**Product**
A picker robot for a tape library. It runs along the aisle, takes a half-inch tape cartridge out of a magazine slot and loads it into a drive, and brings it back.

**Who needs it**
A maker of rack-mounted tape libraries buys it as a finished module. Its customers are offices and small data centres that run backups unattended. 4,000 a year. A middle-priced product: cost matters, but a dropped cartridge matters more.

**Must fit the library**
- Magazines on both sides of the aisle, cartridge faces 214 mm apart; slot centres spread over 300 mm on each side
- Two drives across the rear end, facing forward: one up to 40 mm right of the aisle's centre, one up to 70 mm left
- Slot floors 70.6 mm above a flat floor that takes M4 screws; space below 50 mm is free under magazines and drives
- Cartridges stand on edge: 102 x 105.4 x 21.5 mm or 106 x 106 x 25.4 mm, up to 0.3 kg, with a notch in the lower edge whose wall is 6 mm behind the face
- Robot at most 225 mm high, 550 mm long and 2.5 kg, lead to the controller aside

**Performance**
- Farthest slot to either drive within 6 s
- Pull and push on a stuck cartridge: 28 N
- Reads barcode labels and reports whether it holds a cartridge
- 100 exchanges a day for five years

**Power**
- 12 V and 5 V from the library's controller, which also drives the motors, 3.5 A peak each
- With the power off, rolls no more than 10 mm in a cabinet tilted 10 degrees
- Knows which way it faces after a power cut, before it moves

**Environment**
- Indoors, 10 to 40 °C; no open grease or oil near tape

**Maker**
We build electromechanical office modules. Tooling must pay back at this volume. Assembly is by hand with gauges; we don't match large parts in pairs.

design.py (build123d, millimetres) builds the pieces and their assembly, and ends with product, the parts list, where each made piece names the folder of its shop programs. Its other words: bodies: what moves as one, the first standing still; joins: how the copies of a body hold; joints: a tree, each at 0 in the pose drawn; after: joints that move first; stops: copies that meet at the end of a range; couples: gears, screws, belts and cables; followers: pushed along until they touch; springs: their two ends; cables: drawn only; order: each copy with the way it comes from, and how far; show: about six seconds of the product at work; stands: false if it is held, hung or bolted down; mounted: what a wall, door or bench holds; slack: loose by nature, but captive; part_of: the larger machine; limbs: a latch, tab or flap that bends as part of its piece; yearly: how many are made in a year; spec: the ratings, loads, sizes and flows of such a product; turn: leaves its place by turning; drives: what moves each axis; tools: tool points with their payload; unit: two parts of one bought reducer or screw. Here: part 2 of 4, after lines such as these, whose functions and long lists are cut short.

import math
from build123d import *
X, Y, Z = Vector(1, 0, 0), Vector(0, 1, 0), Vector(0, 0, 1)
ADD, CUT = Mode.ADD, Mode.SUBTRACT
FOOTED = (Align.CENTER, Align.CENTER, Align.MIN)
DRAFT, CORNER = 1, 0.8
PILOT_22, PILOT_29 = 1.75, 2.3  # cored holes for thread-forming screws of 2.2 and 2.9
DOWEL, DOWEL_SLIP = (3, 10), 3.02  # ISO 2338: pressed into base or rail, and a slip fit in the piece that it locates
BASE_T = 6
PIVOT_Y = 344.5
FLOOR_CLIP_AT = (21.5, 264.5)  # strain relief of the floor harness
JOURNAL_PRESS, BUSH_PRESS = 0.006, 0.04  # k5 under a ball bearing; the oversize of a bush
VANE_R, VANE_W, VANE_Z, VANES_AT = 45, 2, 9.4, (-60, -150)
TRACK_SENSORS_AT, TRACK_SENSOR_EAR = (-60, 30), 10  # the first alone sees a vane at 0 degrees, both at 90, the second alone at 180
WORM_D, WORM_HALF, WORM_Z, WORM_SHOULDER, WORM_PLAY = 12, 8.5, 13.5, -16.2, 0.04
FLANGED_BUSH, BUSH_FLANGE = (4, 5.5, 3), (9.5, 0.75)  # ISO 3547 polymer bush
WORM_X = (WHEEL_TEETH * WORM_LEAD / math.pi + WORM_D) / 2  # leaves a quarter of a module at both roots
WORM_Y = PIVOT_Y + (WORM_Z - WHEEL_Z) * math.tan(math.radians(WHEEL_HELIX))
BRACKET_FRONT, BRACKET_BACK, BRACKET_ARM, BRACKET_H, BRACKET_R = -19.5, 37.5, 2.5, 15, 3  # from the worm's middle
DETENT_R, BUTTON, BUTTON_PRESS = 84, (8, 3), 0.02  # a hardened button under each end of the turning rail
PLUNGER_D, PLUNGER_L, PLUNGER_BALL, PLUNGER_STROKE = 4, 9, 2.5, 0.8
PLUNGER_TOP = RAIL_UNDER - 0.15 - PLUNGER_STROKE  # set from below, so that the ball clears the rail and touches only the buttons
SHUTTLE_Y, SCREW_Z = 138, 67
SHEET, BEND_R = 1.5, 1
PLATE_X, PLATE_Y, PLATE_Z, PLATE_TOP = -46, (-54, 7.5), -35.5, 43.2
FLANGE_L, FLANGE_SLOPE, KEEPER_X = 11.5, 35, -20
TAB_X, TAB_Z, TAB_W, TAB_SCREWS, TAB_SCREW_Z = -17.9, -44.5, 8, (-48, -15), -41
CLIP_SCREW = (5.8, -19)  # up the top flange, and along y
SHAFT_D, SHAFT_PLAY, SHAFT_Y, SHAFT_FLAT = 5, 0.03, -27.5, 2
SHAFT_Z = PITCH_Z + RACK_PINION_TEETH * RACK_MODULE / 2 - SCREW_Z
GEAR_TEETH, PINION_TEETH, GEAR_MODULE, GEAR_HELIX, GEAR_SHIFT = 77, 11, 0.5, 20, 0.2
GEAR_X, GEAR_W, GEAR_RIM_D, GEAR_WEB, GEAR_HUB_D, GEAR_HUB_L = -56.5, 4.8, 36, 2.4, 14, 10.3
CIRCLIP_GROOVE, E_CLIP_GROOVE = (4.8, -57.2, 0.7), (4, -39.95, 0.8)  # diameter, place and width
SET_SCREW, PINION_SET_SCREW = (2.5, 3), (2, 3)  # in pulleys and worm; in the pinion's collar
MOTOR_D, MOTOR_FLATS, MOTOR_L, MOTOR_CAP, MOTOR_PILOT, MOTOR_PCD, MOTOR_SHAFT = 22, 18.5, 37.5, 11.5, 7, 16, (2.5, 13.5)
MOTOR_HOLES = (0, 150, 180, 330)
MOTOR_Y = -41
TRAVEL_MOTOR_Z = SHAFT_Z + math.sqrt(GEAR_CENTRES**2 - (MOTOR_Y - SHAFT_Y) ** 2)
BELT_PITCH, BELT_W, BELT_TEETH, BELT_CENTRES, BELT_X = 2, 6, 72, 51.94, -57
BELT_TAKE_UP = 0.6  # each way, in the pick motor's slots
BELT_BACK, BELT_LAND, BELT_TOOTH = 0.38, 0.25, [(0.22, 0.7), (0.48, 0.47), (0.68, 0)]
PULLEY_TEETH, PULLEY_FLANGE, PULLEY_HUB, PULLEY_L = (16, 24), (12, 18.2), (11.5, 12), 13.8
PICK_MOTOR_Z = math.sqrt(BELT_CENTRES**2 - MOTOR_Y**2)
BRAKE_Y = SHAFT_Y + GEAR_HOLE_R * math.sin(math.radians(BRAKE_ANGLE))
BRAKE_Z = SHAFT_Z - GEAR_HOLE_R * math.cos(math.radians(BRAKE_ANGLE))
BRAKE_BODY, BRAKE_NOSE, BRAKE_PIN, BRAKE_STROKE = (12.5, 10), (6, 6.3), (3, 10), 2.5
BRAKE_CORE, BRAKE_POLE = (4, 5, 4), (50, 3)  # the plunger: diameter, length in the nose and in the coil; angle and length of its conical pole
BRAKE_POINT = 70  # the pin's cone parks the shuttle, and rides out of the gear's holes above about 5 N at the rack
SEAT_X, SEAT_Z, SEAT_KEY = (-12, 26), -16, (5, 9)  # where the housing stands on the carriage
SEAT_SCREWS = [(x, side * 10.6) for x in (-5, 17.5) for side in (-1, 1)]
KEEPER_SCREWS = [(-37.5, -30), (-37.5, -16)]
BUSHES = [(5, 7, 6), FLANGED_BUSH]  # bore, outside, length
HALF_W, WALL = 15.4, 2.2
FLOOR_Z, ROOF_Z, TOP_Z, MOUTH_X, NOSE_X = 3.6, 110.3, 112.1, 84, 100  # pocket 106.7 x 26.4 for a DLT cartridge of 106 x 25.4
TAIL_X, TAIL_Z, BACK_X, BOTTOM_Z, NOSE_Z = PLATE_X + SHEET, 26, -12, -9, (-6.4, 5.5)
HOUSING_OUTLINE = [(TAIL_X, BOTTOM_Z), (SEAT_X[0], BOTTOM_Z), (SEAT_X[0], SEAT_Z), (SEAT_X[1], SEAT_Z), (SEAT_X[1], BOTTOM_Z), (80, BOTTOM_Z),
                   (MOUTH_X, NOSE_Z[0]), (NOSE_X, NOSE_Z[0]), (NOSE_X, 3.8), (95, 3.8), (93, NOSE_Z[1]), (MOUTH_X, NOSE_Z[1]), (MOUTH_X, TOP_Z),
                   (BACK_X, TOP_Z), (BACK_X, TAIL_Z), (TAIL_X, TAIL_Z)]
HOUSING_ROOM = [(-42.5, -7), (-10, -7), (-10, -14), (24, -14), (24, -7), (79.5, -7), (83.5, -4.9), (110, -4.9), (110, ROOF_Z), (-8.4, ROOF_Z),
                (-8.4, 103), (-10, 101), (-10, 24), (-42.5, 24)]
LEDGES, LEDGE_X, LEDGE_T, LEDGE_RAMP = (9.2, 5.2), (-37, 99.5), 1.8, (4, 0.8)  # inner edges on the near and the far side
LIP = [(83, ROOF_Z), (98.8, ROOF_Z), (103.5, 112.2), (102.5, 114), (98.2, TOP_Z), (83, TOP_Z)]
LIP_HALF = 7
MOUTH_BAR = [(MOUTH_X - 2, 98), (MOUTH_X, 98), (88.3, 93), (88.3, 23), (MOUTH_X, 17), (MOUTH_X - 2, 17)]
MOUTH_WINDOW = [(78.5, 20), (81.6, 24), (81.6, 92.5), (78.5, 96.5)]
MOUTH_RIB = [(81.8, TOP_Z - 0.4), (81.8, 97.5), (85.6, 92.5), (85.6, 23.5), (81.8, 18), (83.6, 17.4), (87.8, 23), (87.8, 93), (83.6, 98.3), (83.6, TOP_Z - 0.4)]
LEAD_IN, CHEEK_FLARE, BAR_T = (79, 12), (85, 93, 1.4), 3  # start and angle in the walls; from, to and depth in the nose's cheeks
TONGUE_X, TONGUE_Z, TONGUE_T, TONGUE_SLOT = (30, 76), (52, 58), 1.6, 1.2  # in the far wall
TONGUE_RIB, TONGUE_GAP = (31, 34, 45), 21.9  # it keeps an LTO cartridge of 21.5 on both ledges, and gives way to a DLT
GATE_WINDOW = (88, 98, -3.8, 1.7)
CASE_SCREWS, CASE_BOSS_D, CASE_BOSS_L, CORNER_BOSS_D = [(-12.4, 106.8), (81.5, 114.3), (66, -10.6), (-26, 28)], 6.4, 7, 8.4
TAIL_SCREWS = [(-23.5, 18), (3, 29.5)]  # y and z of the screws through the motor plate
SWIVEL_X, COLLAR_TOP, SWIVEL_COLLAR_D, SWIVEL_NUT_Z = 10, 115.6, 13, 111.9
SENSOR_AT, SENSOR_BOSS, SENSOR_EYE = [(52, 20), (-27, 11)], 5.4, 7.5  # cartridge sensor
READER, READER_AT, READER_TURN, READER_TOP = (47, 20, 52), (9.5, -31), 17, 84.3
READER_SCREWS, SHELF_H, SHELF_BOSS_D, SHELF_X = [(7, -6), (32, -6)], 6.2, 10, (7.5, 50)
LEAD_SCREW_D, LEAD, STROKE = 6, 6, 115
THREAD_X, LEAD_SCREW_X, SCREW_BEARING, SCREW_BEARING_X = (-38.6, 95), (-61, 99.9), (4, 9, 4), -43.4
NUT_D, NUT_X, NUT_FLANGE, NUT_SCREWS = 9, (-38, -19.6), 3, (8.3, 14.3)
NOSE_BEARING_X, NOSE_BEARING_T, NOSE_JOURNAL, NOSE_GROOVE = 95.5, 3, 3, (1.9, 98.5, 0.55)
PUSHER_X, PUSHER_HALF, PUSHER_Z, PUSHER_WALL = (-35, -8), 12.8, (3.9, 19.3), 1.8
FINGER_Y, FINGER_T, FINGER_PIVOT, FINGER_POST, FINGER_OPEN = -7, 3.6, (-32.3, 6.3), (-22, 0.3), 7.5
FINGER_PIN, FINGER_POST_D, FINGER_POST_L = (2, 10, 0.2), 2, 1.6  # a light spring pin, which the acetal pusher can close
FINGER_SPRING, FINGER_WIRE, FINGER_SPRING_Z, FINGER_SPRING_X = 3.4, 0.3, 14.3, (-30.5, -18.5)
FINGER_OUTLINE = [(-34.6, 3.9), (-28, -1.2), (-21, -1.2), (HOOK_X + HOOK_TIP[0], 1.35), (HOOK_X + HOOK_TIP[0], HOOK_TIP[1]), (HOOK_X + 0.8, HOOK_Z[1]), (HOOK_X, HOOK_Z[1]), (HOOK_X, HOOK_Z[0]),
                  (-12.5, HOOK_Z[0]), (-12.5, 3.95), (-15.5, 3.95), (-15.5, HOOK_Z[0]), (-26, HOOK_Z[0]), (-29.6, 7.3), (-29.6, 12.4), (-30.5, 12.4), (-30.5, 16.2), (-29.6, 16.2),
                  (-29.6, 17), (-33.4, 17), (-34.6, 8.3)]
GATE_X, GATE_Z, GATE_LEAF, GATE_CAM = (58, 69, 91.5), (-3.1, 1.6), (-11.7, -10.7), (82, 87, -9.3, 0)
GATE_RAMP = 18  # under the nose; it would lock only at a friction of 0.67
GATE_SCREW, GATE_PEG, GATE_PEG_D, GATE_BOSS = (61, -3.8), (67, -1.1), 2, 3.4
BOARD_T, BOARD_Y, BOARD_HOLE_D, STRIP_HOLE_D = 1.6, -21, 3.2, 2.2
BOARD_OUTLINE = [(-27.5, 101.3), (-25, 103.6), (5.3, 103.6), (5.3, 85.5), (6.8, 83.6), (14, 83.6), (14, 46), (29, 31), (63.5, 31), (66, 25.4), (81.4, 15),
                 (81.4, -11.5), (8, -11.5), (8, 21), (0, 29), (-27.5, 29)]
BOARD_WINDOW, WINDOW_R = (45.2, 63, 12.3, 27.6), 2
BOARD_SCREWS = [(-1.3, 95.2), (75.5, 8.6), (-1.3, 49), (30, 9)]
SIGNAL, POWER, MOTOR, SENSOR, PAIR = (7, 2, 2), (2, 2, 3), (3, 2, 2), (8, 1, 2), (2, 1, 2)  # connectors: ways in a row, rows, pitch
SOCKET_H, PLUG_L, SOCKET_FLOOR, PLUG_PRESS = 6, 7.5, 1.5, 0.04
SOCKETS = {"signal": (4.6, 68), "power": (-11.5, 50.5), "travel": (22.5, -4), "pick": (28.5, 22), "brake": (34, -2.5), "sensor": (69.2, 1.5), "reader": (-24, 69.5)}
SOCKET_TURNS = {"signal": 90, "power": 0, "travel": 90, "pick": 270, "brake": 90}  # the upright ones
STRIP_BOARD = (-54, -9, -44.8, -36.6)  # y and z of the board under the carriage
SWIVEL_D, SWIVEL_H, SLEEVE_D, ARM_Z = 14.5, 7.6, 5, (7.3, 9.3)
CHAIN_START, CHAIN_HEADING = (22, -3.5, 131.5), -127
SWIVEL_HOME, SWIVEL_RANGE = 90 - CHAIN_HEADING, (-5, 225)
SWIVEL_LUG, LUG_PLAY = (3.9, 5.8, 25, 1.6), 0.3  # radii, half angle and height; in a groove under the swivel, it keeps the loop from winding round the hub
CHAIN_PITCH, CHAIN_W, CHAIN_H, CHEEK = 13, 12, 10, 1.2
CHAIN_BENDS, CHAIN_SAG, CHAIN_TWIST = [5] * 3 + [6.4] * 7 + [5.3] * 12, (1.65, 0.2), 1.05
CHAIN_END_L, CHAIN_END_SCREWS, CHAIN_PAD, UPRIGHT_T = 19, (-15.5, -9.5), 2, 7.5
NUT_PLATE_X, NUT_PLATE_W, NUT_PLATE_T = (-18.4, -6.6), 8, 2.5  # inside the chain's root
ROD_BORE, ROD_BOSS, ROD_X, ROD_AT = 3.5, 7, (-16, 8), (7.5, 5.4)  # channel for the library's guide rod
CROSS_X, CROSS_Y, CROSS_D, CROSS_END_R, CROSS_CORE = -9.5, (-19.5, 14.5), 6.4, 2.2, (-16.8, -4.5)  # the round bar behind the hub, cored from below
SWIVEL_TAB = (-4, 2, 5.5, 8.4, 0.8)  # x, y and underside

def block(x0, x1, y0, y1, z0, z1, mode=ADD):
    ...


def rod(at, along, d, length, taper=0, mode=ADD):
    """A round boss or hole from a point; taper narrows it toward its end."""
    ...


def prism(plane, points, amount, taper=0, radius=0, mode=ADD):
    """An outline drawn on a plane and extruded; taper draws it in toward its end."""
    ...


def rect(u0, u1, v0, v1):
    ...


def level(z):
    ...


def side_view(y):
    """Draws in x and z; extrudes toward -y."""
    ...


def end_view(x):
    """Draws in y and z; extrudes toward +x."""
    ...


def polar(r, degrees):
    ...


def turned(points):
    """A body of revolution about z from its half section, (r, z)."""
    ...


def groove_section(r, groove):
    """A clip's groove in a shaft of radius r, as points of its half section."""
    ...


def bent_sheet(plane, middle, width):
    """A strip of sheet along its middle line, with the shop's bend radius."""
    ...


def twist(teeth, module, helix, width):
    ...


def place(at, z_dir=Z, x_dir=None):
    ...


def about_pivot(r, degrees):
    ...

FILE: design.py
PLATE_MIDDLE = [(TAB_X + SHEET / 2, TAB_Z), (TAB_X + SHEET / 2, PLATE_Z + SHEET / 2), (PLATE_X + SHEET / 2, PLATE_Z + SHEET / 2), (PLATE_X + SHEET / 2, PLATE_TOP),
                (PLATE_X + SHEET / 2 + polar(FLANGE_L, FLANGE_SLOPE)[0], PLATE_TOP + polar(FLANGE_L, FLANGE_SLOPE)[1])]
UP_FLANGE = Vector(polar(1, FLANGE_SLOPE)[0], 0, polar(1, FLANGE_SLOPE)[1])
OFF_FLANGE = UP_FLANGE.cross(Y)
CLIP_SEAT = Vector(PLATE_X + SHEET / 2, CLIP_SCREW[1], PLATE_TOP) + UP_FLANGE * CLIP_SCREW[0] + OFF_FLANGE * SHEET / 2
TAB_SPANS = [(y - TAB_W / 2, y + TAB_W / 2) for y in TAB_SCREWS]
MOTOR_SCREWS = [(MOTOR_Y + polar(MOTOR_PCD / 2, a)[0], z + polar(MOTOR_PCD / 2, a)[1])
                for z, angles in ((TRAVEL_MOTOR_Z, (30, 210)), (PICK_MOTOR_Z, (30, 180))) for a in angles]  # a driver reaches both of the pick motor's past the belt
PLATE_HOLES = [((MOTOR_Y, TRAVEL_MOTOR_Z), MOTOR_PILOT + 0.2), ((SHAFT_Y, SHAFT_Z), BUSHES[0][1] + 0.2), ((0, 0), 7), ((BRAKE_Y, BRAKE_Z), BRAKE_NOSE[0] + 0.2),
               *[(at, 2.3) for at in MOTOR_SCREWS[:2]], *[(at, 3.4) for at in TAIL_SCREWS]]
PLATE_SLOTS = [((MOTOR_Y, PICK_MOTOR_Z), MOTOR_PILOT + 0.2), *[(at, 2.3) for at in MOTOR_SCREWS[2:]]]
BELT_SLOPE = math.degrees(math.atan2(PICK_MOTOR_Z, MOTOR_Y))


def make_motor_plate():
    y0, y1 = PLATE_Y
    with BuildPart() as plate:
        bent_sheet(side_view(y1), PLATE_MIDDLE, y1 - y0)
        for start, end in ((y0, TAB_SPANS[0][0]), (TAB_SPANS[0][1], TAB_SPANS[1][0]), (TAB_SPANS[1][1], y1)):
            block(KEEPER_X, 0, start, end, TAB_Z, PLATE_Z + SHEET, CUT)
        for (y, z), d in PLATE_HOLES:
            rod((PLATE_X, y, z), X, d, SHEET, mode=CUT)
        with BuildSketch(end_view(PLATE_X)):
            for at, d in PLATE_SLOTS:
                with Locations(at):
                    SlotCenterToCenter(2 * BELT_TAKE_UP, d, BELT_SLOPE)
        extrude(amount=SHEET, mode=CUT)
        for x, y in KEEPER_SCREWS:
            rod((x, y, PLATE_Z), Z, 3.4, SHEET, mode=CUT)
        for y in TAB_SCREWS:
            rod((TAB_X, y, TAB_SCREW_Z), X, 2.3, SHEET, mode=CUT)
        rod(CLIP_SEAT, -OFF_FLANGE, 3.4, SHEET, mode=CUT)
    return plate.part


# Picker

READER_PLACE = Pos(*READER_AT, READER_TOP) * Rot(-0.5, 0, 0) * Rot(0, 0, READER_TURN)  # it hangs from the drafted shelf
SHELF_BOSSES = [((READER_PLACE * Pos(x, y)).position.X, (READER_PLACE * Pos(x, y)).position.Y) for x, y in READER_SCREWS]
SHELF_SEAT = READER_TOP + 2.4
NOSE_SLOT = (NOSE_BEARING_X - 0.3, NOSE_X + 1)  # open to the front: a clip on the lead screw holds the bearing against the nut
LEDGE_UNDER = FLOOR_Z - LEDGE_T


def lead_in(end, z0, z1):
    """Opens the pocket's side toward the mouth."""
    (start, angle), face = LEAD_IN, WALL - HALF_W
    prism(level(z0), [(start, face), (end, face - (end - start) * math.tan(math.radians(angle))), (end, face)], z1 - z0, mode=CUT)


def housing_half(near):
    """What both halves share, drawn on the -y side of the seam."""
    seam, inner, side = side_view(0), HALF_W - WALL, 0 if near else 1
    (start, end), (ramp, drop), (narrow, wide, flare) = LEDGE_X, LEDGE_RAMP, CHEEK_FLARE
    with BuildPart() as half:
        prism(seam, HOUSING_OUTLINE, HALF_W, DRAFT)
        prism(seam, LIP, LIP_HALF, DRAFT)
        rod((SWIVEL_X, 0, ROOF_Z + 1), Z, SWIVEL_COLLAR_D, COLLAR_TOP - ROOF_Z - 1)
        block(TAIL_X, NOSE_X, 0, HALF_W, SEAT_Z, COLLAR_TOP, CUT)
        lug_in, lug_out, lug_half, lug_h = SWIVEL_LUG
        lug = [(lug_in, 0), (lug_in, -lug_in * math.tan(math.radians(lug_half))), polar(lug_out, -lug_half), (lug_out, 0)]
        prism(level(COLLAR_TOP), [(SWIVEL_X + x, y) for x, y in lug], lug_h)  # the swivel's stop
        for k, (x, z) in enumerate(CASE_SCREWS):
            rod((x, 0, z), -Y, CASE_BOSS_D if k else CORNER_BOSS_D, HALF_W - 0.1 if near and not k else CASE_BOSS_L, DRAFT)
        prism(seam, HOUSING_ROOM, inner, DRAFT, CORNER, CUT)
        prism(level(FLOOR_Z - drop), [(narrow, -inner), (wide, -inner - flare), (NOSE_X, -inner - flare), (NOSE_X, -inner)], NOSE_Z[1] - FLOOR_Z + drop, mode=CUT)
        prism(side_view(-inner - flare), [(start, LEDGE_UNDER), (end, LEDGE_UNDER), (end, FLOOR_Z - drop), (end - ramp, FLOOR_Z), (start, FLOOR_Z)], LEDGES[side] - inner - flare, 0.6)
        lead_in(MOUTH_X + 0.1, NOSE_Z[1], ROOF_Z - 0.5)
        prism(seam, rect(*SEAT_KEY, SEAT_Z - 1, SEAT_Z + 1), HALF_W - 3, DRAFT, mode=CUT)
        prism(seam, rect(*NOSE_SLOT, NOSE_Z[0] - 1, -4), 5.1, DRAFT, mode=CUT)

        # Seat of the lead screw's bearing, on a rib from the side wall
        _, d, w = SCREW_BEARING
        prism(side_view(-inner), rect(TAIL_X + 1, SCREW_BEARING_X + w + 1.1, -7.2, 5.6), -inner, 0.6)
        prism(side_view(-HALF_W), rect(TAIL_X + 2, SCREW_BEARING_X + w - 0.7, -5.5, 3.9), 6.3 - HALF_W, 0.6, mode=CUT)
        rod((SCREW_BEARING_X, 0, 0), X, d, w, mode=CUT)
        rod((TAIL_X, 0, 0), X, d - 1.6, w + 2.3, mode=CUT)

        # Trap for the swivel's nut
        prism(level(SWIVEL_NUT_Z - 0.1), [(SWIVEL_X + polar(3.25, 30 + 60 * k)[0], polar(3.25, 30 + 60 * k)[1]) for k in range(6)], 2.5, mode=CUT)
        rod((SWIVEL_X, 0, ROOF_Z + 1), Z, 3.2, COLLAR_TOP - ROOF_Z, mode=CUT)

        for x, y in SEAT_SCREWS[::2]:
            rod((x, y, SEAT_Z + 1), Z, 5.8, 8.5)
            block(x - 2.9, x + 2.9, y, -inner, SEAT_Z + 1, SEAT_Z + 9.5)
            rod((x, y, SEAT_Z), Z, PILOT_29, 8.2, mode=CUT)
        x, z = SENSOR_AT[side]
        rod((x, -HALF_W, z), -Y, 6, SENSOR_BOSS, DRAFT)
        rod((x, -HALF_W - SENSOR_BOSS, z), Y, PILOT_29, SENSOR_BOSS + WALL, mode=CUT)
        rod((x + SENSOR_EYE, -HALF_W, z), Y, 4.1, WALL, mode=CUT)
    return half.part


def shelf_outline(inset):
    """The reader's shelf from above: two round bosses and the web that ties them to the wall."""
    (x0, y0), (x1, y1) = SHELF_BOSSES
    r = SHELF_BOSS_D / 2 - inset
    with BuildSketch(level(SHELF_SEAT if inset else READER_TOP - 1), mode=Mode.PRIVATE) as outline:
        Polygon((SHELF_X[0] + inset, -HALF_W - inset + 0.5), (x0 - r + 0.05, y0 - 0.4), (x0, y0 - r + 2), (x1, y1 - r + 2), (x1 + r - 0.05, y1 - 0.4), (SHELF_X[1] - inset, -HALF_W - inset + 0.5), align=None)
        with Locations(*SHELF_BOSSES):
            Circle(r)
    return outline.sketch


def make_near_housing():
    wall, (tail_y, tail_z) = side_view(-HALF_W), TAIL_SCREWS[0]
    lean = math.tan(math.radians(0.5))
    with BuildPart() as half:
        add(housing_half(True))
        prism(side_view(WALL - HALF_W), MOUTH_BAR, BAR_T)
        lead_in(NOSE_X, MOUTH_BAR[-1][1] - 1, MOUTH_BAR[0][1] + 1)
        prism(wall, MOUTH_WINDOW, -WALL, mode=CUT)
        prism(wall, MOUTH_RIB, 1.8)
        prism(wall, rect(*GATE_WINDOW), -WALL, mode=CUT)
        with BuildPart(mode=CUT):  # the wall falls away in front of the reader
            prism(level(30), [(54, -HALF_W), (78.5, -HALF_W), (78.5, 1 - HALF_W)], 68)
            prism(wall, [(54, 30), (78.5, 30), (78.5, 98), (54, 84)], -1, mode=Mode.INTERSECT)
        rod((GATE_PEG[0], -HALF_W, GATE_PEG[1]), Y, GATE_PEG_D + 0.3, WALL, mode=CUT)
        rod((GATE_SCREW[0], -HALF_W, GATE_SCREW[1]), -Y, 4.8, GATE_BOSS, DRAFT)
        rod((GATE_SCREW[0], WALL - HALF_W, GATE_SCREW[1]), -Y, PILOT_22, WALL + GATE_BOSS, mode=CUT)
        for x, z in CASE_SCREWS:
            rod((x, 0, z), -Y, 2.4, CASE_BOSS_L, mode=CUT)
            rod((x, 0, z), -Y, 4.1, 1.3, mode=CUT)
        rod((CASE_SCREWS[0][0], -HALF_W, CASE_SCREWS[0][1]), Y, 5.6, HALF_W - CASE_BOSS_L, DRAFT, CUT)
        rod((CASE_SCREWS[2][0], -HALF_W, CASE_SCREWS[2][1]), Y, 5, HALF_W - CASE_BOSS_L, DRAFT, CUT)  # way for the lowest screw's head
        for x, z in BOARD_SCREWS:
            rod((x, -HALF_W, z), -Y, 6.2, -BOARD_Y - HALF_W, DRAFT)
            rod((x, BOARD_Y, z), Y, PILOT_29, WALL - HALF_W - BOARD_Y, mode=CUT)

        # Lug for the motor plate's screw
        prism(wall, rect(TAIL_X + 0.1, TAIL_X + 11, tail_z - 3.1, tail_z + 3.1), -tail_y - HALF_W, 0.6)
        rod((TAIL_X + 0.2, tail_y, tail_z), X, 6, 10.6)
        prism(side_view(WALL - HALF_W), rect(TAIL_X + 2.4, TAIL_X + 9, tail_z - 1.2, tail_z + 1.2), -tail_y - HALF_W - 0.6, 0.6, mode=CUT)
        rod((TAIL_X, tail_y, tail_z), X, PILOT_29, 9.4, mode=CUT)

        # Shelf of the barcode reader
        with BuildPart():
            extrude(shelf_outline(0), amount=SHELF_H + 2)
            reach = 30
            rise = lean * (-HALF_W - READER_AT[1])
            prism(end_view(0), [(1 - HALF_W, READER_TOP - rise - lean), (-HALF_W - reach, READER_TOP - rise + lean * reach),
                                (-HALF_W - reach, READER_TOP + SHELF_H - 2 * lean * reach), (1 - HALF_W, READER_TOP + SHELF_H)], NOSE_X, mode=Mode.INTERSECT)
        extrude(shelf_outline(1.8), amount=SHELF_H, mode=CUT)
        for x, y in SHELF_BOSSES:
            rod((x, y, SHELF_SEAT), -Z, 3.4, 3, mode=CUT)
    return half.part


def make_far_housing():
    (tail_y, tail_z), (tip, root), (low, high), (heel, crest, toe) = TAIL_SCREWS[1], TONGUE_X, TONGUE_Z, TONGUE_RIB
    face, reach, slot, middle = TONGUE_T - HALF_W, HALF_W - WALL - TONGUE_GAP, TONGUE_SLOT, sum(TONGUE_Z) / 2
    with BuildPart() as half:
        add(housing_half(False))
        prism(side_view(0), rect(TAIL_X, TAIL_X + 11, TAIL_Z - 1, tail_z + 3), 2 * tail_y, DRAFT)
        rod((TAIL_X, -tail_y, tail_z), X, PILOT_29, 9.4, mode=CUT)
        for x, z in CASE_SCREWS:
            rod((x, 0, z), Y, 3.9, 1.1)  # spigots that locate the halves
            rod((x, 1.1, z), -Y, PILOT_22, CASE_BOSS_L + 1.1, mode=CUT)

        # Sprung tongue, with a ramp that faces the mouth
        prism(side_view(face), rect(tip - slot, root, low - slot, high + slot), TONGUE_T - WALL, mode=CUT)
        prism(side_view(face), [(root, low - slot), (tip - slot, low - slot), (tip - slot, high + slot), (root, high + slot), (root, high), (tip, high), (tip, low), (root, low)], TONGUE_T, mode=CUT)
        with BuildPart():
            prism(side_view(face), rect(heel, toe, middle - 0.8, middle + 0.8), face - reach, 0.6)
            prism(level(low), [(crest, reach), (toe, face), (toe, reach)], high - low, mode=CUT)
        mirror(about=Plane.XZ, mode=Mode.REPLACE)
    return half.part


def make_nose_bearing():
    half, (low, _) = HALF_W - WALL - 0.15, NOSE_Z
    ledge, top = LEDGE_UNDER - 0.1, FLOOR_Z - LEDGE_RAMP[1]
    slot = (FINGER_Y - FINGER_T / 2 - 0.3, FINGER_Y + FINGER_T / 2 + 0.3)
    with BuildPart() as nose:
        prism(end_view(0), [(-half, -4.6), (-4.9, -4.6), (-4.9, low), (4.9, low), (4.9, -4.6), (half, -4.6), (half, ledge), (LEDGES[1] - 0.2, ledge), (LEDGES[1] - 0.2, top),
                            (slot[1], top), (slot[1], -3.7), (slot[0], -3.7), (slot[0], ledge), (-half, ledge)], NOSE_BEARING_T)
        rod((0, 0, 0), X, NOSE_JOURNAL + 0.15, NOSE_BEARING_T, mode=CUT)
    return nose.part


FINGER_SLOT = (FINGER_Y - FINGER_T / 2 - 0.2, FINGER_Y + FINGER_T / 2 + 0.2)


def make_pusher():
    (x0, x1), (z0, z1), half, wall = PUSHER_X, PUSHER_Z, PUSHER_HALF, PUSHER_WALL
    spring_x = FINGER_SPRING_X[1]
    with BuildPart() as pusher:
        prism(end_view(x0), rect(-half, half, z0 - 0.1, z1), x1 - x0, 0.6, CORNER)
        prism(end_view(x1), rect(FINGER_SLOT[1] + wall, half - wall - 0.2, z0 + wall + 0.8, z1 - wall - 0.2), x0 + wall - x1, 0.6, CORNER, CUT)
        prism(end_view(x1), rect(wall + 0.2 - half, FINGER_SLOT[1], z0 + wall + 0.2, z1 - wall - 0.2), spring_x + wall - x1, 0.6, CORNER, CUT)
        prism(end_view(x0), rect(*FINGER_SLOT, z0 - 1, z1 - wall), spring_x - x0, 0.6, mode=CUT)
        rod((spring_x, FINGER_Y, FINGER_SPRING_Z), -X, 2.2, 2.5)
        for z in NUT_SCREWS:
            rod((x0 + wall, 0, z), X, 4.6, 4.5, DRAFT)
            rod((x0, 0, z), X, PILOT_22, wall + 4.5, mode=CUT)
        rod((x0, 0, 0), X, NUT_D + 0.6, x1 - x0, 0.5, CUT)
        rod((FINGER_PIVOT[0], -half, FINGER_PIVOT[1]), Y, FINGER_PIN[0], FINGER_PIN[1] + 1, mode=CUT)
    return pusher.part


def make_finger():
    with BuildPart() as finger:
        prism(side_view(FINGER_T / 2), FINGER_OUTLINE, FINGER_T, 0.6)
        rod((FINGER_PIVOT[0], -FINGER_T / 2, FINGER_PIVOT[1]), Y, FINGER_PIN[0] + 0.2, FINGER_T, mode=CUT)
        rod((FINGER_POST[0], -FINGER_T / 2, FINGER_POST[1]), -Y, FINGER_POST_D, FINGER_POST_L)
    return finger.part

def make_cam_gate():
    """The finger's post bends the leaf aside going out; if it passes the nose, the nose leads it under the cam coming back, and the hook lets go.

    The foot is pushed up against the ledge before its screw is tightened, which sets the cam's height.
    """
    (x0, root, nose), (z0, z1), (back, face), (ramp, crest, cam_y, cam_z) = GATE_X, GATE_Z, GATE_LEAF, GATE_CAM
    wall = WALL - HALF_W
    with BuildPart() as gate:
        prism(side_view(face), rect(root - 4, nose, z0, z1), face - back)
        prism(side_view(back), rect(x0, root, GATE_SCREW[1] - 2.6, LEDGE_UNDER), back - wall, radius=CORNER)
        with BuildPart():
            prism(level(cam_z), [(ramp, face), (nose, face), (nose, cam_y), (crest, cam_y)], z1 - cam_z)
            prism(side_view(cam_y), [(nose - (z1 - cam_z - 0.2) / math.tan(math.radians(GATE_RAMP)), cam_z), (nose, cam_z), (nose, z1 - 0.2)], cam_y - face, mode=CUT)
        rod((GATE_PEG[0], wall, GATE_PEG[1]), -Y, GATE_PEG_D, WALL - 0.1)
        rod((GATE_SCREW[0], wall, GATE_SCREW[1]), Y, 2.6, back - wall, mode=CUT)
    return gate.part


# Swivel: from the top of the housing's collar, x along the chain's first link

SWIVEL_PLACE = Pos(SWIVEL_X, 0, COLLAR_TOP + 0.1) * Rot(0, 0, CHAIN_HEADING)
CHAIN_ROOT = (SWIVEL_PLACE.inverse() * Pos(*CHAIN_START)).position
UPRIGHT_X, UPRIGHT_Y = (CHAIN_ROOT.X - CHAIN_END_L, CHAIN_ROOT.X - 6), CHAIN_ROOT.Y + CHAIN_H / 2
ARM_OUTLINE = [(ROD_X[0], ROD_AT[0]), (0, ROD_AT[0]), (0, ROD_AT[0] + ROD_BOSS / 2), (UPRIGHT_X[1], UPRIGHT_Y + UPRIGHT_T), (UPRIGHT_X[0], UPRIGHT_Y + UPRIGHT_T), (UPRIGHT_X[0], UPRIGHT_Y - 2)]


def make_swivel():
    (x0, x1), (rod_y, rod_z), (under, deck) = UPRIGHT_X, ROD_AT, ARM_Z
    top, pocket = CHAIN_ROOT.Z + CHAIN_W / 2, rect(x0 + 1.8, x1 - 1.8, UPRIGHT_Y + 1.9, UPRIGHT_Y + UPRIGHT_T - 1.9)
    with BuildPart() as swivel:
        rod((0, 0, rod_z), -Z, SWIVEL_D, rod_z, DRAFT)
        rod((0, 0, rod_z), Z, SWIVEL_D, SWIVEL_H - rod_z)
        rod((ROD_X[0], rod_y, rod_z), X, ROD_BOSS, ROD_X[1] - ROD_X[0])
        prism(level(rod_z), rect(ROD_X[0], 0, rod_y - ROD_BOSS / 2 + 0.3, rod_y + ROD_BOSS / 2 + 0.1), deck - rod_z, 0.6)
        with BuildPart() as bar:
            with BuildSketch(side_view(CROSS_Y[1])):
                with Locations((CROSS_X, rod_z)):
                    Circle(CROSS_D / 2)
                    Rectangle(CROSS_D, CROSS_D, align=(Align.CENTER, Align.MIN), mode=CUT)
                    Rectangle(CROSS_D, under + 0.5 - rod_z, align=(Align.CENTER, Align.MIN))
            extrude(amount=CROSS_Y[1] - CROSS_Y[0])
            fillet(bar.faces().filter_by(Axis.Y).edges().filter_by(lambda edge: edge.center().Z < under), CROSS_END_R)
            prism(level(0), rect(CROSS_X - 1.3, CROSS_X + 1.3, *CROSS_CORE), rod_z + 0.6, DRAFT, mode=CUT)
        prism(level(rod_z), rect(*SWIVEL_TAB[:4]), SWIVEL_TAB[4] - rod_z, DRAFT)
        prism(level(under), ARM_OUTLINE, deck - under)
        prism(level(deck), rect(x0, x1, UPRIGHT_Y - 0.1, UPRIGHT_Y + UPRIGHT_T), top - deck, 0.6)
        prism(level(under), pocket, CHAIN_ROOT.Z - 2.4 - under, 0.6, CORNER, CUT)
        prism(level(top), pocket, CHAIN_ROOT.Z + 2.4 - top, 0.6, CORNER, CUT)
        middle, face = CHAIN_ROOT.X + sum(CHAIN_END_SCREWS) / 2, UPRIGHT_Y + UPRIGHT_T
        prism(level(top), rect(middle - 0.5, middle + 0.5, face - 0.7, face + 1), under - top, 0.6, mode=CUT)  # groove between the screws
        for x in CHAIN_END_SCREWS:
            rod((CHAIN_ROOT.X + x, UPRIGHT_Y - 1, CHAIN_ROOT.Z), Y, 2.8, UPRIGHT_T + 1, mode=CUT)
        rod((ROD_X[1], rod_y, rod_z), -X, ROD_BORE, ROD_X[1] - ROD_X[0], 0.6, CUT)
        rod((0, 0, 0), Z, SLEEVE_D + 0.2, SWIVEL_H, mode=CUT)

        # Groove for the collar's stop lug
        (lug_in, lug_out, lug_half, lug_h), (first, last) = SWIVEL_LUG, SWIVEL_RANGE
        with BuildSketch(Plane.XZ.rotated((0, 0, -CHAIN_HEADING - last - lug_half))):
            Polygon(*rect(lug_in - LUG_PLAY, lug_out + LUG_PLAY, 0, lug_h + LUG_PLAY), align=None)
        revolve(axis=Axis.Z, revolution_arc=last - first + 2 * lug_half, mode=CUT)
    return swivel.part


def make_nut_plate():
    with BuildPart() as plate:
        prism(level(0), rect(*NUT_PLATE_X, -NUT_PLATE_W / 2, NUT_PLATE_W / 2), NUT_PLATE_T, radius=CORNER)
        for x in CHAIN_END_SCREWS:
            rod((x, 0, 0), Z, 2.5, NUT_PLATE_T, mode=CUT)
    return plate.part


# Boards


def make_shuttle_board():
    x0, x1, z0, z1 = BOARD_WINDOW
    with BuildPart() as board:
        prism(level(0), BOARD_OUTLINE, BOARD_T)
        prism(level(0), rect(x0, x1, z0, z1), BOARD_T, radius=WINDOW_R, mode=CUT)
        for x, z in BOARD_SCREWS:
            rod((x, z, 0), Z, BOARD_HOLE_D, BOARD_T, mode=CUT)
    return board.part


STRIP_BOARD_HOLES = [(-y, TAB_SCREW_Z) for y in TAB_SCREWS]
STRIP_BOARD_OUTLINE = rect(-STRIP_BOARD[1], -STRIP_BOARD[0], *STRIP_BOARD[2:])


def make_strip_board():
    with BuildPart() as board:
        prism(level(0), STRIP_BOARD_OUTLINE, BOARD_T)
        for x, z in STRIP_BOARD_HOLES:
            rod((x, z, 0), Z, STRIP_HOLE_D, BOARD_T, mode=CUT)
    return board.part


# Bought parts


def make_pan_screw(d, length, head_d, head_h, pointed=False):
    """ISO 7045, or a thread-forming screw with the same cross-recessed head."""
    r, head = d / 2, head_d / 2
    tip = [(0.2 * r, -length), (r, -length + 0.8 * d)] if pointed else [(0.77 * r, -length), (r, -length + 0.12 * d)]
    with BuildPart() as screw:
        turned([(0, -length), *tip, (r, 0), (head, 0), (head, head_h), (0, head_h)])
        fillet(screw.edges().filter_by(GeomType.CIRCLE).sort_by(Axis.Z)[-1], 0.55 * head_h)
        for plane in (Plane.XZ, Plane.YZ):
            prism(plane.offset(-0.11 * d), [(-0.55 * head, head_h), (-0.1 * head, 0.3 * head_h), (0.1 * head, 0.3 * head_h), (0.55 * head, head_h)], 0.22 * d, mode=CUT)
    return screw.part


def hex_socket(z, across, depth):
    prism(level(z), [polar(across / math.sqrt(3), 60 * k) for k in range(6)], -depth, mode=CUT)


def make_cap_screw(d, length, head_d, key):
    """ISO 4762."""
    r, head = d / 2, head_d / 2
    with BuildPart() as screw:
        turned([(0, -length), (0.77 * r, -length), (r, -length + 0.12 * d), (r, 0), (head, 0), (head, 0.9 * d), (0.9 * head, d), (0, d)])
        hex_socket(d, key, 0.55 * d)
    return screw.part


def make_countersunk_screw():
    with BuildPart() as screw:
        turned([(0, -12), (1.2, -12), (1.5, -11.7), (1.5, -1.86), (3.36, 0), (0, 0)])
        hex_socket(0, 2, 1.2)
    return screw.part


def make_set_screw(d, length, key):
    r = d / 2
    with BuildPart() as screw:
        turned([(0, -length), (r - 0.3, -length), (r, 0.3 - length), (r, 0), (0, 0)])
        hex_socket(0, key, 1.2)
    return screw.part


def make_nut(d, across, height):
    with BuildPart() as nut:
        prism(level(0), [polar(across / math.sqrt(3), 30 + 60 * k) for k in range(6)], height)
        rod((0, 0, 0), Z, d, height, mode=CUT)
    return nut.part


def make_ring(bore, d, length):
    """Washers, bushes, sleeves, bearing rings and the room of a coil spring."""
    with BuildPart() as ring:
        turned(rect(bore / 2, d / 2, 0, length))
    return ring.part


def make_flanged_bush():
    """From the face that its flange lies on; the barrel points to -z."""
    (bore, d, length), (flange, thick) = FLANGED_BUSH, BUSH_FLANGE
    r = (d + BUSH_PRESS) / 2
    with BuildPart() as bush:
        turned([(bore / 2, thick - length), (r - 0.2, thick - length), (r, thick - length + 0.3), (r, 0), (flange / 2, 0), (flange / 2, thick), (bore / 2, thick)])
    return bush.part


def make_dowel():
    r, length = DOWEL[0] / 2, DOWEL[1]
    with BuildPart() as pin:
        turned([(0, 0), (r - 0.3, 0), (r, 0.3), (r, length - 0.3), (r - 0.3, length), (0, length)])
    return pin.part


def make_spring_pin(d, length, wall):
    """ISO 8752 or ISO 13337, as it sits in its hole."""
    r = d / 2
    with BuildPart() as pin:
        turned([(r - wall, 0), (r - wall / 2, 0), (r, 0.45), (r, length - 0.45), (r - wall / 2, length), (r - wall, length)])
        block(-0.12, 0.12, -d, 0, 0, length, CUT)
    return pin.part


def make_e_clip(groove, d, thick):
    """DIN 6799."""
    jaw = [(0, 0.41 * groove), (0.3 * groove, 0.41 * groove), (0.56 * d, 0.32 * d)]
    with BuildPart() as clip:
        turned(rect(groove / 2, d / 2, 0, thick))
        prism(level(0), [(x, -y) for x, y in jaw] + jaw[::-1], thick, mode=CUT)
    return clip.part


def make_circlip():
    with BuildPart() as clip:
        with BuildSketch():
            with Locations((-0.25, 0)):
                Circle(3.25)
            with Locations((3.6, -1.4), (3.6, 1.4)):
                Circle(1.15)
                Circle(0.5, mode=CUT)
            with Locations((2.5, -1.4), (2.5, 1.4)):
                Rectangle(1.2, 1.6)
            Circle(CIRCLIP_GROOVE[0] / 2, mode=CUT)
            with Locations((3, 0)):
                Rectangle(4, 0.5, mode=CUT)
        extrude(amount=0.6)
    return clip.part


def make_plunger_body():
    r = PLUNGER_BALL / 2
    with BuildPart() as body:
        turned([(0, -PLUNGER_L), (1.7, -PLUNGER_L), (PLUNGER_D / 2, 0.3 - PLUNGER_L), (PLUNGER_D / 2, -0.3), (1.7, 0), (r - 0.02, 0), (r - 0.02, -0.15), (r + 0.05, -0.15), (r + 0.05, -5.5), (0, -5.5)])
        block(-PLUNGER_D, PLUNGER_D, -0.3, 0.3, -PLUNGER_L, 0.7 - PLUNGER_L, CUT)
    return body.part


def make_plunger_ball():
    with BuildPart() as ball:
        with Locations((0, 0, PLUNGER_STROKE - PLUNGER_BALL / 2)):
            Sphere(PLUNGER_BALL / 2)
    return ball.part


def make_motor_can():
    with BuildPart() as can:
        rod((0, 0, 0), -Z, MOTOR_D, MOTOR_L)
        chamfer(can.edges().filter_by(GeomType.CIRCLE).sort_by(Axis.Z)[-1], 0.8)
        block(-MOTOR_D, MOTOR_D, -MOTOR_FLATS / 2, MOTOR_FLATS / 2, -MOTOR_L, 0, Mode.INTERSECT)
        rod((0, 0, 0), Z, MOTOR_PILOT - 0.02, 1.4)
        with BuildPart(mode=CUT):  # the end plate's joint and the can's locked seam
            turned(rect(MOTOR_D / 2 - 0.3, MOTOR_D, -2.1, -1.8))
            with BuildSketch(end_view(-MOTOR_D / 2)):
                with BuildLine():
                    FilletPolyline((0, -2), (0, -7), (1.5, -8), (1.5, 8 - MOTOR_L), (0, 7 - MOTOR_L), (0, -MOTOR_L), radius=0.5)
                trace(line_width=0.3)
            extrude(amount=0.4, both=True)
        rod((0, 0, -4.5), -Z, 14, MOTOR_L - 4.5, mode=CUT)
        rod((0, 0, 1.4), -Z, MOTOR_SHAFT[0] + 0.04, 6, mode=CUT)
        for angle in MOTOR_HOLES:
            rod((*polar(MOTOR_PCD / 2, angle), 0), -Z, 2, 3.6, mode=CUT)
    return can.part


def make_motor_cap():
    """The encoder's cover, with its latched socket on one flat."""
    end = -MOTOR_L - MOTOR_CAP
    with BuildPart() as cap:
        rod((0, 0, -MOTOR_L), -Z, MOTOR_D, MOTOR_CAP)
        fillet(cap.edges().filter_by(GeomType.CIRCLE).sort_by(Axis.Z)[0], 1)
        block(-MOTOR_D, MOTOR_D, -MOTOR_FLATS / 2, MOTOR_FLATS / 2, end, 0, Mode.INTERSECT)
        with Locations((0, 0, end)):
            with PolarLocations(MOTOR_D / 2, 8, 22.5):
                Box(1, 2, MOTOR_CAP - 2.5, align=FOOTED, mode=CUT)
        with BuildPart(mode=CUT):  # the joint between brush holder and cover
            turned(rect(MOTOR_D / 2 - 0.3, MOTOR_D, -MOTOR_L - 2.3, -MOTOR_L - 2))
        block(-6.5, 6.5, MOTOR_FLATS / 2, MOTOR_FLATS / 2 + 5, end + 0.5, end + 9.5)
        for side in (-1, 1):
            block(side * 5.7, side * 6.5, MOTOR_FLATS / 2 + 1.5, MOTOR_FLATS / 2 + 3.5, end + 3, end + 7, CUT)
        rod((0, 0, -MOTOR_L), -Z, MOTOR_SHAFT[0] + 0.04, 3, mode=CUT)
        rod((0, 0, -MOTOR_L - 3), -Z, 15, MOTOR_CAP - 4.5, mode=CUT)
    return cap.part


def make_motor_rotor():
    """Shaft, armature, commutator and code disc."""
    r, out = MOTOR_SHAFT[0] / 2, MOTOR_SHAFT[1]
    with BuildPart() as rotor:
        turned([(0, out), (r - 0.2, out), (r, out - 0.2), (r, -4.6), (2.5, -4.6), (2.5, -6), (6.6, -7), (6.6, -28), (2.5, -29), (2.5, 0.1 - MOTOR_L), (r, 0.1 - MOTOR_L),
                (r, -MOTOR_L - 5), (6.5, -MOTOR_L - 5), (6.5, -MOTOR_L - 5.5), (0, -MOTOR_L - 5.5)])
    return rotor.part


PULLEY_R = [teeth * BELT_PITCH / (2 * math.pi) for teeth in PULLEY_TEETH]
BELT_LEAN = math.asin((PULLEY_R[0] - PULLEY_R[1]) / BELT_CENTRES)
BELT_RUN = BELT_CENTRES * math.cos(BELT_LEAN)
PULLEY_SET = PULLEY_L - 3


def make_pulley(k, bore):
    """From the outer flange: flange, teeth, flange and the hub with its set screw."""
    r, flange, hub = PULLEY_R[k] - BELT_LAND, PULLEY_FLANGE[k] / 2, PULLEY_HUB[k] / 2
    along = (-BELT_PITCH / 2, BELT_PITCH / 2 - BELT_RUN)[k]
    with BuildPart() as pulley:
        turned([(bore / 2, 0.4), (r - 2, 0.4), (r - 2, 0), (flange, 0), (flange, 0.6), (r, 0.6), (r, 7.4), (flange, 7.4), (flange, 8), (hub, 8), (hub, PULLEY_L), (bore / 2, PULLEY_L)])
        with Locations((0, 0, 0.6)):
            with PolarLocations(r - 0.12, PULLEY_TEETH[k], 90 - math.degrees(BELT_LEAN + along / PULLEY_R[k])):
                Cylinder(0.7, 6.8, align=FOOTED, mode=CUT)
        rod((0, 0, PULLEY_SET), -Y, SET_SCREW[0], hub, mode=CUT)
    return pulley.part


def belt_point(s, h):
    """The point s along the belt, clockwise from the top of the motor's pulley, and h outside the pitch line."""
    (r1, r2), a = PULLEY_R, BELT_LEAN
    if s < BELT_RUN:
        return (r1 + h) * math.sin(a) + s * math.cos(a), (r1 + h) * math.cos(a) - s * math.sin(a)
    s -= BELT_RUN
    if s < r2 * (math.pi - 2 * a):
        return BELT_CENTRES + (r2 + h) * math.sin(a + s / r2), (r2 + h) * math.cos(a + s / r2)
    s -= r2 * (math.pi - 2 * a)
    if s < BELT_RUN:
        return BELT_CENTRES + (r2 + h) * math.sin(a) - s * math.cos(a), -(r2 + h) * math.cos(a) - s * math.sin(a)
    return (r1 + h) * math.sin(a - (s - BELT_RUN) / r1), -(r1 + h) * math.cos(a - (s - BELT_RUN) / r1)


def make_belt():
    half = [(u, -BELT_LAND - depth) for u, depth in BELT_TOOTH]
    inside = [belt_point((k + 0.5) * BELT_PITCH + u, h) for k in range(BELT_TEETH) for u, h in [(-u, h) for u, h in half[::-1]] + half]
    (x1, y1), (x2, y2) = belt_point(0, BELT_BACK), belt_point(BELT_RUN, BELT_BACK)
    with BuildPart() as belt:
        with BuildSketch():
            with BuildLine():
                Line((x1, y1), (x2, y2))
                ThreePointArc((x2, y2), (BELT_CENTRES + PULLEY_R[1] + BELT_BACK, 0), (x2, -y2))
                Line((x2, -y2), (x1, -y1))
                ThreePointArc((x1, -y1), (-PULLEY_R[0] - BELT_BACK, 0), (x1, y1))
            make_face()
            Polygon(*inside, align=None, mode=CUT)
        extrude(amount=BELT_W / 2, both=True)
    return belt.part


def make_lead_screw():
    (x0, x1), (t0, t1), journal, nose = LEAD_SCREW_X, THREAD_X, SCREW_BEARING[0] / 2, NOSE_JOURNAL / 2
    shoulder, seat = SCREW_BEARING_X + SCREW_BEARING[2], journal + JOURNAL_PRESS / 2
    with BuildPart() as screw:
        turned([(0, x0), (journal - 0.3, x0), (journal, x0 + 0.3), (journal, SCREW_BEARING_X - 0.3), (seat, SCREW_BEARING_X), (seat, shoulder), (2.6, shoulder), (2.6, t0),
                (LEAD_SCREW_D / 2, t0), (LEAD_SCREW_D / 2, t1), (nose, t1), *groove_section(nose, NOSE_GROOVE), (nose, x1 - 0.3), (nose - 0.3, x1), (0, x1)])
    return screw.part


def make_lead_nut():
    x0, x1 = NUT_X
    with BuildPart() as nut:
        rod((x0, 0, 0), X, NUT_D, x1 - x0)
        block(x0, x0 + NUT_FLANGE, -NUT_D / 2, NUT_D / 2, 0, NUT_SCREWS[1] + 3)
        rod((x0, 0, 0), X, LEAD_SCREW_D + 0.1, x1 - x0, mode=CUT)
        for z in NUT_SCREWS:
            rod((x0, 0, z), X, 2.4, NUT_FLANGE, mode=CUT)
    return nut.part


def make_brake_solenoid():
    (length, width), (nose_d, nose_l), (core_d, front, back), (angle, pole_l) = BRAKE_BODY, BRAKE_NOSE, BRAKE_CORE, BRAKE_POLE
    with BuildPart() as solenoid:
        prism(level(0), rect(-width / 2, width / 2, -width / 2, width / 2), -length, radius=1)
        rod((0, 0, 0), Z, nose_d, nose_l)
        rod((0, 0, nose_l), -Z, BRAKE_PIN[0] + 0.1, nose_l, mode=CUT)
        rod((0, 0, front), -Z, core_d + 0.1, front + back + BRAKE_STROKE, mode=CUT)
        rod((0, 0, -back - BRAKE_STROKE), -Z, core_d + 0.1, pole_l, angle / 2, CUT)
    return solenoid.part


def make_brake_pin():
    r, out, (core_d, front, back), (angle, pole_l) = BRAKE_PIN[0] / 2, BRAKE_PIN[1], BRAKE_CORE, BRAKE_POLE
    with BuildPart() as pin:
        turned([(0, -back), (core_d / 2, -back), (core_d / 2, front), (r, front), (r, out - (r - 0.1) / math.tan(math.radians(BRAKE_POINT / 2))), (0.1, out), (0, out)])
        rod((0, 0, -back), -Z, core_d, pole_l, angle / 2)
    return pin.part


def make_brake_nut():
    with BuildPart() as nut:
        turned([(3, 0), (4.75, 0), (4.75, 4.3), (4.25, 4.8), (3, 4.8)])
        for side in (-1, 1):
            block(side * 4, side * 5, -4, 4, 2.4, 4.8, CUT)
    return nut.part


READER_GLAND = (27, -10, 11.5)


def make_reader():
    length, depth, height = READER
    with BuildPart() as reader:
        prism(level(0), rect(0, length, -depth, 0), -height, radius=1)
        prism(side_view(-depth), rect(2, length - 2, 2 - height, -2), -0.4, mode=CUT)
        prism(end_view(length), rect(3 - depth, -3, 6 - height, -6), -0.8, mode=CUT)  # the scan window
        for x, z, d in ((17, -11, 3.6), (21, -25, 5.4), (17, -38, 3.6)):
            rod((x, -depth, z), Y, d, 1.6, mode=CUT)
            rod((x, 1.6 - depth, z), -Y, d - 1.2, 1, 15)
        rod((0, -13, -7), X, 2.6, 0.8, mode=CUT)
        for z0, z1 in ((-8.5, -1), (1 - height, 8.5 - height)):  # ears above and below the window
            block(length - 1, length + 3.5, 1 - depth, -3, z0, z1)
        rod((*READER_GLAND[:2], -height), -Z, 8.4, READER_GLAND[2], 2)
        for angle in (-130, -85):
            rod(Vector(*READER_GLAND[:2], -height - 5.5) + Vector(*polar(3, angle)), Vector(*polar(1, angle)), 1, 2, mode=CUT)
        for x, y in READER_SCREWS:
            rod((x, y, 0), -Z, 3, 6, mode=CUT)
    return reader.part


def make_tie_mount():
    with BuildPart() as mount:
        prism(level(0), rect(-9.5, 9.5, -9.5, 9.5), 1.4, radius=1)
        prism(level(1.4), rect(-7, 7, -7, 7), 3, 48)
        block(-8, 8, -1.7, 1.7, 1.4, 3.2, CUT)
        block(-1.7, 1.7, -8, 8, 1.4, 3.2, CUT)
    return mount.part


def make_cable_tie():
    with BuildPart() as tie:
        with BuildSketch(side_view(0)):
            with Locations((0, 6.3)):
                RectangleRounded(9.6, 8.6, 2.2)
                RectangleRounded(8, 7, 1.4, mode=CUT)
        extrude(amount=1.25, both=True)
        block(-4.5, -0.5, -2.1, 2.1, 10.2, 13.4)
    return tie.part


def make_wire_tie(width, height):
    """Drawn tight round a bundle that runs along z, with its head toward -y."""
    with BuildPart() as tie:
        with BuildSketch():
            RectangleRounded(width + 1.6, height + 1.6, 0.35 * height + 0.8)
            RectangleRounded(width, height, 0.35 * height, mode=CUT)
        extrude(amount=1.25, both=True)
        block(-2, 2, -height / 2 - 3.4, -height / 2 - 0.4, -2.1, 2.1)
        block(-0.6, 0.6, -height / 2 - 3.4, -height / 2 - 0.8, -1.35, 1.35, CUT)  # the pawl's window
    return tie.part


def make_reflective_sensor():
    """From the seat of its ear; it looks along -z through the wall."""
    with BuildPart() as sensor:
        rod((0, 0, 0), Z, 8, 2)
        block(0, SENSOR_EYE, -4, 4, 0, 2)
        prism(level(0.1 - SENSOR_BOSS), rect(SENSOR_EYE - 3, SENSOR_EYE + 2.6, -5, 5), SENSOR_BOSS + 2.9, radius=0.8)
        rod((SENSOR_EYE, 0, 0), -Z, 4, SENSOR_BOSS + 1.6)
        rod((0, 0, 0), Z, 3.2, 2, mode=CUT)
    return sensor.part


def make_slot_sensor():
    with BuildPart() as sensor:
        block(-5.5, 5.5, -3, 3, 0, 6.8)
        block(-TRACK_SENSOR_EAR - 3.5, 0, -3, 3, 0, 1.6)
        block(-1.8, 1.8, -3, 3, 2.6, 6.8, CUT)
        rod((-TRACK_SENSOR_EAR, 0, 0), Z, 3.2, 1.6, mode=CUT)
    return sensor.part


def plug_size(kind):
    ways, rows, pitch = kind
    return ways * pitch / 2 + 0.4, rows * pitch / 2 + 0.4


def cavity(kind, pin):
    """Where a pin lies in plug, socket and board; pins are numbered across the rows first."""
    (ways, rows, pitch), (way, row) = kind, divmod(pin - 1, kind[1])
    return (way - (ways - 1) / 2) * pitch, (row - (rows - 1) / 2) * pitch


def make_socket(kind):
    a, b = plug_size(kind)
    with BuildPart() as socket:
        block(-a - 0.8, a + 0.8, -b - 0.8, b + 0.8, 0, SOCKET_H)
        block(-a, a, -b, b, SOCKET_FLOOR, SOCKET_H, CUT)
        block(-0.8, 0.8, 0, b + 1, SOCKET_FLOOR + 1, SOCKET_H, CUT)  # keyway
    return socket.part


def make_plug(kind):
    (ways, rows, pitch), (a, b) = kind, plug_size(kind)
    with BuildPart() as plug:
        block(-a, a, -b - PLUG_PRESS / 2, b + PLUG_PRESS / 2, 0, PLUG_L)
        block(-0.7, 0.7, 0, b + 0.8, 1.2, PLUG_L)  # key
        with Locations((0, 0, PLUG_L)):
            with GridLocations(pitch, pitch, ways, rows):
                Box(0.7 * pitch, 0.7 * pitch, 4, mode=CUT)
    return plug.part


CLIP_LOOP, CLIP_BORE = 8.5, 7
GRIP_SLEEVE = (6, 7.3, 10)  # shrunk onto the bundle, and squeezed by the clip
ROOT_TIE_X = -22.8  # on the chain root's tongue


def make_p_clip():
    with BuildPart() as clip:
        with BuildSketch(side_view(0)):
            with Locations((CLIP_LOOP, CLIP_BORE / 2 + 1)):
                Circle(CLIP_BORE / 2 + 1)
            Polygon(*rect(-4, CLIP_LOOP, 0, 2), align=None)
            with Locations((CLIP_LOOP, CLIP_BORE / 2 + 1)):
                Circle(CLIP_BORE / 2, mode=CUT)
        extrude(amount=4.5, both=True)
        rod((0, 0, 0), Z, 3.4, 2, mode=CUT)
    return clip.part


def chain_cheeks(inner, outer):
    """A link's side plates: the inner pair carries the pins at x = 0, the outer pair takes the next link's pins."""
    half, high = CHAIN_W / 2, CHAIN_H / 2
    for side in (-1, 1):
        if inner:
            with BuildSketch(level(side * (half - 2 * CHEEK - 0.3)), mode=Mode.PRIVATE) as cheek:
                Circle(high - 1.4)
                Polygon(*rect(0, 8.8, 1.4 - high, high - 1.4), align=None)
            extrude(cheek.sketch, amount=side * CHEEK)
            rod((0, 0, side * (half - CHEEK - 0.4)), Z * side, 3, CHEEK + 0.2)
            block(5.6, 8.8, -high, high, side * (half - 2 * CHEEK - 0.3), side * half)
        if outer is not None:
            with BuildSketch(level(side * (half - CHEEK)), mode=Mode.PRIVATE) as cheek:
                with Locations((outer, 0)):
                    Circle(high)
                Polygon(*rect(outer - 7.4, outer, -high, high), align=None)
                Polygon(*rect(outer, outer + 5.4, 2.5, high), align=None)  # butts on the next link when the chain is straight
                with Locations((outer, 0)):
                    Circle(1.7, mode=CUT)
            extrude(cheek.sketch, amount=side * CHEEK)


def make_chain_link():
    half, high = CHAIN_W / 2, CHAIN_H / 2
    with BuildPart() as link:
        chain_cheeks(True, CHAIN_PITCH)
        block(5.6, CHAIN_PITCH + 0.3, high - 0.9, high, -half, half)
        block(3.7, 5.6, high - 0.9, high, 1.6 - half, half - 1.6)
        block(5.6, 11.2, -high, 0.9 - high, -half, half)
        block(1.8, 5.6, -high, 0.9 - high, 1.6 - half, half - 1.6)
    return link.part


def make_chain_root():
    half, high = CHAIN_W / 2, CHAIN_H / 2
    with BuildPart() as bracket:
        chain_cheeks(False, 0)
        for side in (-1, 1):
            block(-CHAIN_END_L, -6, -high, high, side * (half - CHEEK), side * half)
        block(-CHAIN_END_L, -5, high - CHAIN_PAD, high, -half, half)
        block(-6, 0.3, high - 0.9, high, -half, half)
        ledge = high - CHAIN_PAD - NUT_PLATE_T - 0.1  # the tongue keeps the cables off the nut plate
        block(ROOT_TIE_X + 2.4, NUT_PLATE_X[0] - 0.2, ledge, high, -half, half)
        block(ROOT_TIE_X - 3, ROOT_TIE_X + 2.4, ledge, ledge + 2, -2, 2)
        block(ROOT_TIE_X - 3, ROOT_TIE_X - 1.5, ledge, ledge + 2, -3.5, 3.5)
        for x in CHAIN_END_SCREWS:
            rod((x, high, 0), -Y, 2.8, CHAIN_PAD, mode=CUT)
    return bracket.part


def make_chain_end():
    half, high = CHAIN_W / 2, CHAIN_H / 2
    with BuildPart() as bracket:
        chain_cheeks(True, None)
        for side in (-1, 1):
            block(5.6, 27, -high, high, side * (half - CHEEK), side * half)
        block(5.6, 27, high - 0.9, high, -half, half)
        block(1.8, 8.8, -high, 0.9 - high, 1.6 - half, half - 1.6)
        block(27, 33, high - 3, high, -3.5, 3.5)
        rod((21, high, 0), -Y, 3.4, 1.2, mode=CUT)
    return bracket.part


def make_strap(bore, width):
    """A hook-and-loop strap wound twice round a bundle."""
    with BuildPart() as strap:
        turned(rect(bore / 2, bore / 2 + 1.8, -width / 2, width / 2))
        block(bore / 2 + 1, bore / 2 + 2.6, -bore / 3, 0, -width / 2, width / 2)
    return strap.part


# Where the pieces sit

SHUTTLE = Pos(0, SHUTTLE_Y, SCREW_Z)
PIVOT = Pos(0, PIVOT_Y, 0)
WORM_AT = Pos(WORM_X, WORM_Y, 0)
SWIVEL = SHUTTLE * SWIVEL_PLACE
READER_ON = SHUTTLE * READER_PLACE
BOARD_FACE = BOARD_Y - BOARD_T


def on_shaft(x):
    return SHUTTLE * place((x, SHAFT_Y, SHAFT_Z), X, -Z)


def on_pinion(x):
    """The motor pinion, turned so that its teeth meet the gaps of the gear."""
    toward = math.degrees(math.atan2(MOTOR_Y - SHAFT_Y, SHAFT_Z - TRAVEL_MOTOR_Z))
    phase = toward + 180 + (toward * GEAR_TEETH / 360 % 1 + 0.5) * 360 / PINION_TEETH + twist(PINION_TEETH, GEAR_MODULE, GEAR_HELIX, GEAR_X - x)
    return SHUTTLE * place((x, MOTOR_Y, TRAVEL_MOTOR_Z), X, -Z) * Rot(0, 0, phase)


def on_belt(x, along=0):
    return SHUTTLE * place((x, MOTOR_Y, PICK_MOTOR_Z), X, (0, -MOTOR_Y, -PICK_MOTOR_Z)) * Pos(along, 0, 0)


def on_board(name):
    x, z = SOCKETS[name]
    return SHUTTLE * place((x, BOARD_FACE, z), -Y, X) * Rot(0, 0, SOCKET_TURNS[name])


WORM_PLACE = WORM_AT * place((0, 0, WORM_Z), Y, -X)
MOTORS = [SHUTTLE * place((TAIL_X, MOTOR_Y, TRAVEL_MOTOR_Z), -X, -Y), SHUTTLE * place((TAIL_X, MOTOR_Y, PICK_MOTOR_Z), -X, Y), WORM_AT * place((0, BRACKET_BACK, WORM_Z), -Y, X)]
PULLEYS = [on_belt(BELT_X - 4), on_belt(BELT_X - 4, BELT_CENTRES)]
BRAKE = SHUTTLE * place((TAIL_X, BRAKE_Y, BRAKE_Z), -X, Y)
SENSORS = [SHUTTLE * place((x, side * (HALF_W + SENSOR_BOSS), z), Y * side, X) for side, (x, z) in zip((-1, 1), SENSOR_AT)]
TRACK_SENSORS = [Pos(*about_pivot(VANE_R, angle), BASE_T) * Rot(0, 0, angle) for angle in TRACK_SENSORS_AT]
P_CLIP = SHUTTLE * place(CLIP_SEAT, OFF_FLANGE, UP_FLANGE) * Rot(0, 0, 20)
FLOOR_CLIP = Pos(*FLOOR_CLIP_AT, BASE_T) * Rot(0, 0, 90)
IN_CLIPS = [at * place((CLIP_LOOP, 0, CLIP_BORE / 2 + 1), Y, X) for at in (P_CLIP, FLOOR_CLIP)]
PLUNGER = Pos(0, PIVOT_Y - DETENT_R, PLUNGER_TOP)
TIE_MOUNT = READER_ON * place((0, -READER[1] / 2, -33.5), -X, Y)
SENSOR_DEPTH = plug_size(SENSOR)[1] + 0.8
SOCKET_PLACES = {**{name: on_board(name) for name in SOCKET_TURNS},
                 "sensor": SHUTTLE * place((SOCKETS["sensor"][0], BOARD_FACE - SENSOR_DEPTH, SOCKETS["sensor"][1] + SOCKET_H / 2), -Z, X),
                 "reader": SHUTTLE * place((SOCKETS["reader"][0], BOARD_Y + SENSOR_DEPTH, SOCKETS["reader"][1]), -X, Z)}
PLUG_PLACES = {name: at * Pos(0, 0, SOCKET_FLOOR) for name, at in SOCKET_PLACES.items()}
LINKS = [SWIVEL * Pos(CHAIN_ROOT)]
for k, bend in enumerate(CHAIN_BENDS + CHAIN_BENDS[-1:]):
    sag = CHAIN_SAG[0] + (CHAIN_SAG[1] - CHAIN_SAG[0]) * k / len(CHAIN_BENDS)
    LINKS.append(LINKS[-1] * Pos(CHAIN_PITCH if k else 0, 0, 0) * Rot(0, 0, -bend) * Rot(0, sag, 0) * Rot(CHAIN_TWIST, 0, 0))
COIL_PLUGS = [place((-121, 196, 154), (0.3, -0.1, -1), (1, -0.3, 0.33)), place((-124, 200, 137), (-0.4, -0.2, -1), (1, 0, -0.4))]
FLOOR_PLUGS = [place((-83, 166, 46), (0, 0, -1), (1, -0.4, 0)), place((-156, 252, 17), (1, -0.4, 0.3), (0, 0.6, 0.8))]
STRAPS = [place((-105, 198, 14), (1, 0.1, 0)), place((-141, 240, 20), (0.4, 1, 0.35)), place((-87, 182, 32), (0.7, -1, -0.1)), place((-154, 171, 110), (1, 0, 0.2))]
